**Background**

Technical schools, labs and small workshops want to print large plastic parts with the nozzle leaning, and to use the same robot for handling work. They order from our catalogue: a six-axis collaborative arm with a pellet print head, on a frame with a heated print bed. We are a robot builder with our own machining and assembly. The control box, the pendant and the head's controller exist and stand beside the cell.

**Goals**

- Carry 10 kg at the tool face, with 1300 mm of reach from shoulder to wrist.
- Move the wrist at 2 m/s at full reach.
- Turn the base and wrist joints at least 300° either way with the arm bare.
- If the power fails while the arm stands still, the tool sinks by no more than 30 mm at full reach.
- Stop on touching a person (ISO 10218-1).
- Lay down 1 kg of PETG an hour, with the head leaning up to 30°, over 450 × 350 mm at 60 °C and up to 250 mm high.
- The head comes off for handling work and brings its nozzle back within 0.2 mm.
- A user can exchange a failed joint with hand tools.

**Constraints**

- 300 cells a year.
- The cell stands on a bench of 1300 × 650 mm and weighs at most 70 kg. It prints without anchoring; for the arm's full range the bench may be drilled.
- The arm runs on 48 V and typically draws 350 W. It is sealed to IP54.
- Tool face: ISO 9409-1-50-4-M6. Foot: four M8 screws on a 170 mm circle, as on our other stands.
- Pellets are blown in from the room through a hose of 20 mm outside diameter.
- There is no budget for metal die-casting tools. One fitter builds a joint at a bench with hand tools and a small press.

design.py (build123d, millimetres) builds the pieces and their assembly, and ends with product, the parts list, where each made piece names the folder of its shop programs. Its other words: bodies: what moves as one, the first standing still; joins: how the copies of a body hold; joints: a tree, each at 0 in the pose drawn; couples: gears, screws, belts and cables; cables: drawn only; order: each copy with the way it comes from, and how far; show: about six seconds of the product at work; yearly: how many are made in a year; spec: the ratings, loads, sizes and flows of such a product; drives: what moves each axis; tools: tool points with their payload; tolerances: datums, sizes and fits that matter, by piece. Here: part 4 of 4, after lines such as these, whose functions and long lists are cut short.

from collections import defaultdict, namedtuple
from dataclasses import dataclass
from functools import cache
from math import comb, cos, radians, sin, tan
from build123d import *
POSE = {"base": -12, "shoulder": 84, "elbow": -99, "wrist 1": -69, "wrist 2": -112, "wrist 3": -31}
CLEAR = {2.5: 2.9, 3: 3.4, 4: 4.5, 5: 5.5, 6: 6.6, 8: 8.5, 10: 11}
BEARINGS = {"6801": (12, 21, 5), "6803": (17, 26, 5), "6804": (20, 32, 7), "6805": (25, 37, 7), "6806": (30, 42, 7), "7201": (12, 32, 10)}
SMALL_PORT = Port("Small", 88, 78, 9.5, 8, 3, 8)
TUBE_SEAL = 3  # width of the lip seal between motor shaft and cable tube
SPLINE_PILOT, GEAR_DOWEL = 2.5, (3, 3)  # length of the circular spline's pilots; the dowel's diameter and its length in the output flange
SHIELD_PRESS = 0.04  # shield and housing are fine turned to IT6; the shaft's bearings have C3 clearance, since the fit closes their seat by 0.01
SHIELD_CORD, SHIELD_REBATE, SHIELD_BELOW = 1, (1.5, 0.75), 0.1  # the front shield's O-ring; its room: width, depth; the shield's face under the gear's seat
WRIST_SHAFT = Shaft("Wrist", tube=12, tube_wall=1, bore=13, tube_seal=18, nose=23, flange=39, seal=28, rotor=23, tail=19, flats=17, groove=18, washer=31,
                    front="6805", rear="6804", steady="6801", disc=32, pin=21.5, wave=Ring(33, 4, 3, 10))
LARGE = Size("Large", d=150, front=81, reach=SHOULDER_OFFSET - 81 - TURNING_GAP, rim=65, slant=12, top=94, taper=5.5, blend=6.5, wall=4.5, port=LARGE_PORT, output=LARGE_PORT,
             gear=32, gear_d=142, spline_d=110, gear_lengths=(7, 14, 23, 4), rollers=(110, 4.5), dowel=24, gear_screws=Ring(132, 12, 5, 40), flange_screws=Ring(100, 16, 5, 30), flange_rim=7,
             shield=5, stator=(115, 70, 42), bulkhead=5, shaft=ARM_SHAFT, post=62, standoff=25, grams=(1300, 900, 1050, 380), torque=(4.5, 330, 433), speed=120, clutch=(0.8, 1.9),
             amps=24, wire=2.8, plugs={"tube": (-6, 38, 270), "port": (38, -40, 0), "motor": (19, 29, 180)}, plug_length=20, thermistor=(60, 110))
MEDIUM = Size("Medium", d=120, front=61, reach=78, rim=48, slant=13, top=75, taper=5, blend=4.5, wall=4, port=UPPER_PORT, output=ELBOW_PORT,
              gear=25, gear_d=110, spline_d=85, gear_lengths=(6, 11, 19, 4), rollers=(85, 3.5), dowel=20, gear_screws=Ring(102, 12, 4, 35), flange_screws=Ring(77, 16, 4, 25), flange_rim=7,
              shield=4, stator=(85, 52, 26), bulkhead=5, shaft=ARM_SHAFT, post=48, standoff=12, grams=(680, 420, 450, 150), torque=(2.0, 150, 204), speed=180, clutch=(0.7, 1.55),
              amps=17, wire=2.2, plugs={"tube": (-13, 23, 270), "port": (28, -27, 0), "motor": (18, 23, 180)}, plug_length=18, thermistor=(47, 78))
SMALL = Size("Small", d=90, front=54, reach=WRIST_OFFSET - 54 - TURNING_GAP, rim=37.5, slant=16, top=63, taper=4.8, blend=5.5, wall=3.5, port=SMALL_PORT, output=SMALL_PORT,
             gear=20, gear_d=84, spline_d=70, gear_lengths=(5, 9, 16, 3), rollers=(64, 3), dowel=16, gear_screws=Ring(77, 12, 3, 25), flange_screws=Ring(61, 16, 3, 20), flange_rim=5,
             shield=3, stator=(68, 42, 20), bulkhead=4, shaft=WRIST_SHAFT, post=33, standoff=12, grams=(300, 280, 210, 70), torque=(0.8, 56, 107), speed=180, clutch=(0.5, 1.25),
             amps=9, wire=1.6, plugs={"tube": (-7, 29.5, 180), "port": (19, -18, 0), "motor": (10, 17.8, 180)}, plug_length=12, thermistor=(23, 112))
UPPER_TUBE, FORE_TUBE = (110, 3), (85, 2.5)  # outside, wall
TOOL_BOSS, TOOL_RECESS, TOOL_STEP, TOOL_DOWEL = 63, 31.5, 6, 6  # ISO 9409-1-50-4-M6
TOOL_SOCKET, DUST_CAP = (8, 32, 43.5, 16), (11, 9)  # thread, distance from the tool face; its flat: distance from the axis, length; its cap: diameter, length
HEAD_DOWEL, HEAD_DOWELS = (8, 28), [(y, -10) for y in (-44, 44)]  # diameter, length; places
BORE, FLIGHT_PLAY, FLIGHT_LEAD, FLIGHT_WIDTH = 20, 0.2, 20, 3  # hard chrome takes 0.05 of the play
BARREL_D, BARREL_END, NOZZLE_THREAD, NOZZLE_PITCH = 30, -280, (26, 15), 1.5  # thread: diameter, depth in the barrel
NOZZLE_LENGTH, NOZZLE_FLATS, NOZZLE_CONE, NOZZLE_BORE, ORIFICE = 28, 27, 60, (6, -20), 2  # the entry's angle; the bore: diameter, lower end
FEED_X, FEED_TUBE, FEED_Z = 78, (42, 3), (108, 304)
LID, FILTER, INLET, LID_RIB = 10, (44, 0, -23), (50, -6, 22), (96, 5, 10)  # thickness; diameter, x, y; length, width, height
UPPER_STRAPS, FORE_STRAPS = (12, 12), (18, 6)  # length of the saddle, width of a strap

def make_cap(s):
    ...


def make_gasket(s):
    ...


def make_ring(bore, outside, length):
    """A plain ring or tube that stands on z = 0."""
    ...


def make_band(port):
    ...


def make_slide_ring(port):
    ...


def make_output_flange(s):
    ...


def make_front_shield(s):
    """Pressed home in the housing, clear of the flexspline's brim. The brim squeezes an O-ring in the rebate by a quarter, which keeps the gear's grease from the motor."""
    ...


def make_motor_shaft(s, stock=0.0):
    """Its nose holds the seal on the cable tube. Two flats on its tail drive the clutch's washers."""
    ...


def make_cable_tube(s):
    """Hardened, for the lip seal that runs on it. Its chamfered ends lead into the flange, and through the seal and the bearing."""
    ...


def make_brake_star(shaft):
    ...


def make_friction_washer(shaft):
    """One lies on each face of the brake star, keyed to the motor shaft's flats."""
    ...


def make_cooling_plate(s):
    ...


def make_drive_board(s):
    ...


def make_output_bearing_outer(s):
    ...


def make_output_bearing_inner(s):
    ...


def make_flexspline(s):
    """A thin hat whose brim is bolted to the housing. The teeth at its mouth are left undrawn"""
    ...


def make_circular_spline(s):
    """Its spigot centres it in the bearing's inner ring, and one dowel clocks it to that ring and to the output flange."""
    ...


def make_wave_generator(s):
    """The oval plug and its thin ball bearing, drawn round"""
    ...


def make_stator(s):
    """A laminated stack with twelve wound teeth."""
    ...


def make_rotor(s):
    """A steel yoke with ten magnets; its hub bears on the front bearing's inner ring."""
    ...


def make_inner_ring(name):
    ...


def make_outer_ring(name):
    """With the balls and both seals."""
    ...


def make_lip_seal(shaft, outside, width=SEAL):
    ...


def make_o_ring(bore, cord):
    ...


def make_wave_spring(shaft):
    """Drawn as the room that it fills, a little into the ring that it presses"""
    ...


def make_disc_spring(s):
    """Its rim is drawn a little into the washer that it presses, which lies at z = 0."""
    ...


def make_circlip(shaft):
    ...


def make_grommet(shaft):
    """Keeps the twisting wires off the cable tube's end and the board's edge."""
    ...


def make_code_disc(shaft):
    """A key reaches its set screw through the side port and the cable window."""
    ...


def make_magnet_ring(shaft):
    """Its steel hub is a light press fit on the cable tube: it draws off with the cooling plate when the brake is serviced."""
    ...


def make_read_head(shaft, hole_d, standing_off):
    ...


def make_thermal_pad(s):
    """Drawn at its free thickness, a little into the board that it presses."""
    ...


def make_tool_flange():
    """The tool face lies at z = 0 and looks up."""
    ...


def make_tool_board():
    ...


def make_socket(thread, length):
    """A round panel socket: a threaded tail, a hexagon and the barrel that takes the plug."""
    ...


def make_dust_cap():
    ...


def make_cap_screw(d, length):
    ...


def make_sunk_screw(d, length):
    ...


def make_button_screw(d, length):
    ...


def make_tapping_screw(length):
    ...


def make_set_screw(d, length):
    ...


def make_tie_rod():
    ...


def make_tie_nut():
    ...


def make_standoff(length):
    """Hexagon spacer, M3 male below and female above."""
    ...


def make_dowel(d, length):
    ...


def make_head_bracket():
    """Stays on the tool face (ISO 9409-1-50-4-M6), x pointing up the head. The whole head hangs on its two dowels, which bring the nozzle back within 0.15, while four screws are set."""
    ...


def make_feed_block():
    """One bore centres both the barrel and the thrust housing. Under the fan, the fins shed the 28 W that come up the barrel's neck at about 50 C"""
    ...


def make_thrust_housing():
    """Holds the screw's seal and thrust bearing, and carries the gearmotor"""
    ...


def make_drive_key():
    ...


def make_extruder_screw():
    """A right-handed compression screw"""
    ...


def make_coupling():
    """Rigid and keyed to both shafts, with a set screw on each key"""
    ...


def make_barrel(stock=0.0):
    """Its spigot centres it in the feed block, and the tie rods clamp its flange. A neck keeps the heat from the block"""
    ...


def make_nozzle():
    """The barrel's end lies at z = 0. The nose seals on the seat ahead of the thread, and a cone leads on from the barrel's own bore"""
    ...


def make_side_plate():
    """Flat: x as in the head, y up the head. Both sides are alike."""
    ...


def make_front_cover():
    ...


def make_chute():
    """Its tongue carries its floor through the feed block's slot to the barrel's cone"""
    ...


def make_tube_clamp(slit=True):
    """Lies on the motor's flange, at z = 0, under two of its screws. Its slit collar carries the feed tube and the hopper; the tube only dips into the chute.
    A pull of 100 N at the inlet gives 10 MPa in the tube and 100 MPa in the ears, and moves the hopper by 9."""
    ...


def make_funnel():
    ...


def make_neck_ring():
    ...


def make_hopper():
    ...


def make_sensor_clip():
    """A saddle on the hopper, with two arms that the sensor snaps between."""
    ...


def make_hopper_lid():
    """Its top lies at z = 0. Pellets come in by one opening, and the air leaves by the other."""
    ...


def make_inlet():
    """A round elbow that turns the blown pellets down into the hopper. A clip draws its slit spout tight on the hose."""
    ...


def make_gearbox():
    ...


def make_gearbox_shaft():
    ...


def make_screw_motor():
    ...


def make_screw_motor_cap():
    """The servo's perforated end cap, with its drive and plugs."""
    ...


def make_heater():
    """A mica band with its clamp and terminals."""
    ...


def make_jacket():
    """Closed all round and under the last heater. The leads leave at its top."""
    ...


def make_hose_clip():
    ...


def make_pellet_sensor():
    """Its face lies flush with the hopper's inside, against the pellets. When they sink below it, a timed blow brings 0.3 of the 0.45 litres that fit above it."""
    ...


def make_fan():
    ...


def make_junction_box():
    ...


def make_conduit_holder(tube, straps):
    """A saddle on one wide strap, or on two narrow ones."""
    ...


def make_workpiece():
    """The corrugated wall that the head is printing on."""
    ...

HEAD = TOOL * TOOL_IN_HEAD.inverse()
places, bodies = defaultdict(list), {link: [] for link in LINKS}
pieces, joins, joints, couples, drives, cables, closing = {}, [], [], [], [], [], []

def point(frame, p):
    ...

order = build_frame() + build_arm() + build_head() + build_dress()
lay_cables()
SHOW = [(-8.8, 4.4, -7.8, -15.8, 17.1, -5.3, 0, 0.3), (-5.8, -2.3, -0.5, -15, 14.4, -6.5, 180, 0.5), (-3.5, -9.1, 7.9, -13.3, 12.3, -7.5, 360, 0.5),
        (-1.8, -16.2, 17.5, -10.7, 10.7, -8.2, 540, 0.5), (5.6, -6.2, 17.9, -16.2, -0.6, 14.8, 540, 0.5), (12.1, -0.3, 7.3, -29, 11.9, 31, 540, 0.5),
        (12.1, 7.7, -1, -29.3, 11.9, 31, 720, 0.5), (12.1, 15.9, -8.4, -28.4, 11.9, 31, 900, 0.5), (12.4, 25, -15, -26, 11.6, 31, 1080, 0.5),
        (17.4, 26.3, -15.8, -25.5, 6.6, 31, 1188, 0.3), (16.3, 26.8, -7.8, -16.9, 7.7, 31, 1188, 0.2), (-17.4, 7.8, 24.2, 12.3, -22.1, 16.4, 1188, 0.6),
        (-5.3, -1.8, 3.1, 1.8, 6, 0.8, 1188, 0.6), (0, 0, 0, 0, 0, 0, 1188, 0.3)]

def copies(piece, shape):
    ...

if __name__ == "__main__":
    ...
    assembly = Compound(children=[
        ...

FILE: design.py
        *copies("Wrist wave spring", make_wave_spring(WRIST_SHAFT)),  # Wrist wave spring
        *copies("Small stator", make_stator(SMALL)),  # Small stator
        *copies("Small rotor", make_rotor(SMALL)),  # Small rotor
        *copies("Small motor shaft", make_motor_shaft(SMALL)),  # Small motor shaft
        *copies("Small front shield", make_front_shield(SMALL)),  # Small front shield
        *copies("Small shield O-ring", make_o_ring(SMALL.shield_ring, SHIELD_CORD)),  # Small shield O-ring
        *copies("Wrist shaft seal", make_lip_seal(WRIST_SHAFT.seal, BEARINGS[WRIST_SHAFT.front][1])),  # Wrist shaft seal
        *copies("Wrist tube seal", make_lip_seal(WRIST_SHAFT.tube, WRIST_SHAFT.tube_seal, TUBE_SEAL)),  # Wrist tube seal
        *copies("Bearing 6804 inner ring", make_inner_ring("6804")),  # Bearing 6804 inner ring
        *copies("Bearing 6804 outer ring", make_outer_ring("6804")),  # Bearing 6804 outer ring
        *copies("Small flexspline", make_flexspline(SMALL)),  # Small flexspline
        *copies("Small wave generator", make_wave_generator(SMALL)),  # Small wave generator
        *copies("Small circular spline", make_circular_spline(SMALL)),  # Small circular spline
        *copies("Small output bearing outer ring", make_output_bearing_outer(SMALL)),  # Small output bearing outer ring
        *copies("Small output bearing inner ring", make_output_bearing_inner(SMALL)),  # Small output bearing inner ring
        *copies("Cap screw M3x25", make_cap_screw(3, 25)),  # Cap screw M3x25
        *copies("Cap screw M3x20", make_cap_screw(3, 20)),  # Cap screw M3x20
        *copies("Small gear dowel", make_dowel(GEAR_DOWEL[0], SMALL.dowel)),  # Small gear dowel
        *copies("Cap screw M3x10", make_cap_screw(3, 10)),  # Cap screw M3x10
        *copies("Small output seal", make_lip_seal(SMALL.output.bore, SMALL.gear_d)),  # Small output seal
        *copies("Small output flange", make_output_flange(SMALL)),  # Small output flange
        *copies("Small cable tube", make_cable_tube(SMALL)),  # Small cable tube
        *copies("Small slide ring", make_slide_ring(SMALL_PORT)),  # Small slide ring
        *copies("Small disc spring", make_disc_spring(SMALL)),  # Small disc spring
        *copies("Wrist brake star", make_brake_star(WRIST_SHAFT)),  # Wrist brake star
        *copies("Wrist friction washer", make_friction_washer(WRIST_SHAFT)),  # Wrist friction washer
        *copies("Wrist circlip", make_circlip(WRIST_SHAFT)),  # Wrist circlip
        *copies("Wrist code disc", make_code_disc(WRIST_SHAFT)),  # Wrist code disc
        *copies("Small cooling plate", make_cooling_plate(SMALL)),  # Small cooling plate
        *copies("Bearing 6801 inner ring", make_inner_ring("6801")),  # Bearing 6801 inner ring
        *copies("Bearing 6801 outer ring", make_outer_ring("6801")),  # Bearing 6801 outer ring
        *copies("Wrist motor read head", make_read_head(WRIST_SHAFT, 2.5, 6.5)),  # Wrist motor read head
        *copies("Wrist output read head", make_read_head(WRIST_SHAFT, CLEAR[2.5], 5)),  # Wrist output read head
        *copies("Wrist magnet ring", make_magnet_ring(WRIST_SHAFT)),  # Wrist magnet ring
        *copies("Small thermal pad", make_thermal_pad(SMALL)),  # Small thermal pad
        *copies("Small drive board", make_drive_board(SMALL)),  # Small drive board
        *copies("Wrist grommet", make_grommet(WRIST_SHAFT)),  # Wrist grommet
        *copies("Small gasket", make_gasket(SMALL)),  # Small gasket
        *copies("Small cap", make_cap(SMALL)),  # Small cap
        *copies("Sunk screw M3x8", make_sunk_screw(3, 8)),  # Sunk screw M3x8
        *copies("Small band", make_band(SMALL_PORT)),  # Small band
        *copies("Tool flange", make_tool_flange()),  # Tool flange
        *copies("Tool socket", make_socket(TOOL_SOCKET[0], 11)),  # Tool socket
        *copies("Dust cap", make_dust_cap()),  # Dust cap
        *copies("Standoff M3x6", make_standoff(6)),  # Standoff M3x6
        *copies("Tool board", make_tool_board()),  # Tool board
        *copies("Cap screw M3x6", make_cap_screw(3, 6)),  # Cap screw M3x6
        *copies("Tool dowel", make_dowel(TOOL_DOWEL, 12)),  # Tool dowel
        *copies("Head bracket", make_head_bracket()),  # Head bracket
        *copies("Cap screw M6x12", make_cap_screw(6, 12)),  # Cap screw M6x12
        *copies("Feed block", make_feed_block()),  # Feed block
        *copies("Cap screw M6x30", make_cap_screw(6, 30)),  # Cap screw M6x30
        *copies("Head dowel", make_dowel(*HEAD_DOWEL)),  # Head dowel
        *copies("Screw seal", make_lip_seal(BORE - FLIGHT_PLAY, BEARINGS["7201"][1])),  # Screw seal
        *copies("Extruder screw", make_extruder_screw()),  # Extruder screw
        *copies("Thrust housing", make_thrust_housing()),  # Thrust housing
        *copies("Bearing 7201 inner ring", make_inner_ring("7201")),  # Bearing 7201 inner ring
        *copies("Bearing 7201 outer ring", make_outer_ring("7201")),  # Bearing 7201 outer ring
        *copies("Coupling", make_coupling()),  # Coupling
        *copies("Drive key", make_drive_key()),  # Drive key
        *copies("Set screw M4x5", make_set_screw(4, 5)),  # Set screw M4x5
        *copies("Gearbox", make_gearbox()),  # Gearbox
        *copies("Gearbox shaft", make_gearbox_shaft()),  # Gearbox shaft
        *copies("Screw motor", make_screw_motor()),  # Screw motor
        *copies("Screw motor cap", make_screw_motor_cap()),  # Screw motor cap
        *copies("Tie rod", make_tie_rod()),  # Tie rod
        *copies("Tie nut", make_tie_nut()),  # Tie nut
        *copies("Barrel", make_barrel()),  # Barrel
        *copies("Nozzle", make_nozzle()),  # Nozzle
        *copies("Heater band", make_heater()),  # Heater band
        *copies("Barrel jacket", make_jacket()),  # Barrel jacket
        *copies("Throat fan", make_fan()),  # Throat fan
        *copies("Cap screw M3x16", make_cap_screw(3, 16)),  # Cap screw M3x16
        *copies("Chute", make_chute()),  # Chute
        *copies("Cap screw M4x12", make_cap_screw(4, 12)),  # Cap screw M4x12
        *copies("Side plate", make_side_plate()),  # Side plate
        *copies("Button screw M4x10", make_button_screw(4, 10)),  # Button screw M4x10
        *copies("Junction box", make_junction_box()),  # Junction box
        *copies("Front cover", make_front_cover()),  # Front cover
        *copies("Button screw M3x5", make_button_screw(3, 5)),  # Button screw M3x5
        *copies("Tapping screw", make_tapping_screw(9.5)),  # Tapping screw
        *copies("Long tapping screw", make_tapping_screw(13)),  # Long tapping screw
        *copies("Tube clamp", make_tube_clamp()),  # Tube clamp
        *copies("Cap screw M4x20", make_cap_screw(4, 20)),  # Cap screw M4x20
        *copies("Feed tube", make_ring(FEED_TUBE[0] - 2 * FEED_TUBE[1], FEED_TUBE[0], FEED_Z[1] - FEED_Z[0])),  # Feed tube
        *copies("Funnel", make_funnel()),  # Funnel
        *copies("Neck ring", make_neck_ring()),  # Neck ring
        *copies("Hopper", make_hopper()),  # Hopper
        *copies("Sensor clip", make_sensor_clip()),  # Sensor clip
        *copies("Pellet sensor", make_pellet_sensor()),  # Pellet sensor
        *copies("Hopper lid", make_hopper_lid()),  # Hopper lid
        *copies("Vent filter", make_ring(0, FILTER[0], 1)),  # Vent filter
        *copies("Inlet", make_inlet()),  # Inlet
        *copies("Hose clip", make_hose_clip()),  # Hose clip
        *copies("Upper arm conduit holder", make_conduit_holder(UPPER_TUBE, UPPER_STRAPS)),  # Upper arm conduit holder
        *copies("Forearm conduit holder", make_conduit_holder(FORE_TUBE, FORE_STRAPS)),  # Forearm conduit holder
        *copies("Workpiece", make_workpiece()),  # Workpiece
    ])

product = {
    "name": "Collaborative arm with pellet print head",
    "yearly": 300,
    "pieces": pieces,
    "bodies": bodies,
    "joins": joins,
    "joints": joints,
    "couples": couples,
    "drives": drives,
    # The arm is rated for 10 kg at its flange. The head, which is drawn, takes 8.1 kg of that; pellets and the pull of hose and conduit are the payload here: 9.6 kg in all.
    # Its own weight steadies the frame for work over the bed, and the controller keeps the arm there while the frame stands loose. For the whole of the arm's range
    # the table is fixed to the floor, and six M10 bolts come up through it, 12 deep into the feet's steel cores: their preload stays in the cores, and at peak torque the arm pulls on one with under 500 N.
    "tools": [{"on": "Nozzle-1", "at": point(HEAD, (0, 0, BARREL_END - NOZZLE_LENGTH)), "payload_kg": 1.5}],
    # 48 V, 15 A and 24 A peak: control box (mains fuse, current limit, contactors, and behind them the brake resistor) -> base socket -> the keyed plugs of each drive board in turn:
    # 2.5 mm2 and XT30 as far as the elbow, whose board has a 10 A fuse, then 1.25 mm2 and JST VH as far as the tool board, which has a 1 A fuse.
    # The RS-485 pair, its ground and the release wire run beside it, on keyed plugs of four pins. Crimped contacts pass the cable tubes before they click into their housings.
    # Each drive board clamps the 48 V and measures it, a TVS array guards the pair at every bus socket, and 120 ohm ends it on the tool board. The base socket's shell earths the foot.
    # 3.3 V, 0.3 A: a step-down converter on each board, for its two processors, transceiver and both read heads.
    # 24 V, 0.6 A: a step-down converter on the tool board -> tool socket.
    # Each joint motor: the three half bridges of its own board (24, 17 and 9 A rms at peak torque), by a keyed plug and three red wires (2.5, 1.5 and 0.75 mm2) through the bulkhead;
    # its thermistor: an analogue input, by the yellow lead. Each read head: an encoder input of both processors, by a white lead. Contact is sensed by the motor currents.
    # Each brake solenoid: the release wire (48 V, 0.06 A each) and two switches in series on its board, one for each processor, by the blue lead.
    # Stop button: on the pendant, two channels into the control box. The drives brake to a stand (stop category 1); then the contactors cut the 48 V, the release wire
    # and the head's supplies, and all brake pins drop. Turning motors cannot feed the release wire.
    # Head, from its own controller through the elbow under the frame and the conduit to the junction box: 75 V 6 A and earth to the screw motor's drive; 48 V 12.5 A to three heaters,
    # each lead with its thermocouple; 24 V 0.2 A to the throat fan and the pellet sensor. Bed heater: 48 V 10.4 A and its thermistor, from the same controller by a lead of its own.
    "cables": cables,
    # The front shield's press fit centres the motor shaft and the wave generator.
    "tolerances": {f"{s.name} {piece}": {"features": [{"at": [0, d / 2, s.z_shield - 1], "size": band}]} for s in (LARGE, MEDIUM, SMALL)
                   for piece, d, band in (("housing", s.shield_d, "JS6"), ("front shield", s.shield_d + SHIELD_PRESS, "js6"))},
    "order": order,
    "show": [{"move": dict(zip([*POSE, "screw"], row)), "seconds": row[-1], "steady": True} for row in SHOW],
    # 28.9 kg of arm, and by estimate 31.5 kg of head, frame and bed.
    # Volts, watts and IP number are the arm's: the head is open, and with the bed draws up to 1550 W more from its own supply
    "spec": {"grams": 60400, "volts": 48, "watts": 350, "ip": 54, "mates": [["Tool flange-1", "PCD 50"], ["Foot-1", "PCD 170"]],
             "hot": {"Heater band-1": 190, "Heater band-2": 215, "Heater band-3": 230, "Bed heater-1": 70}},
}
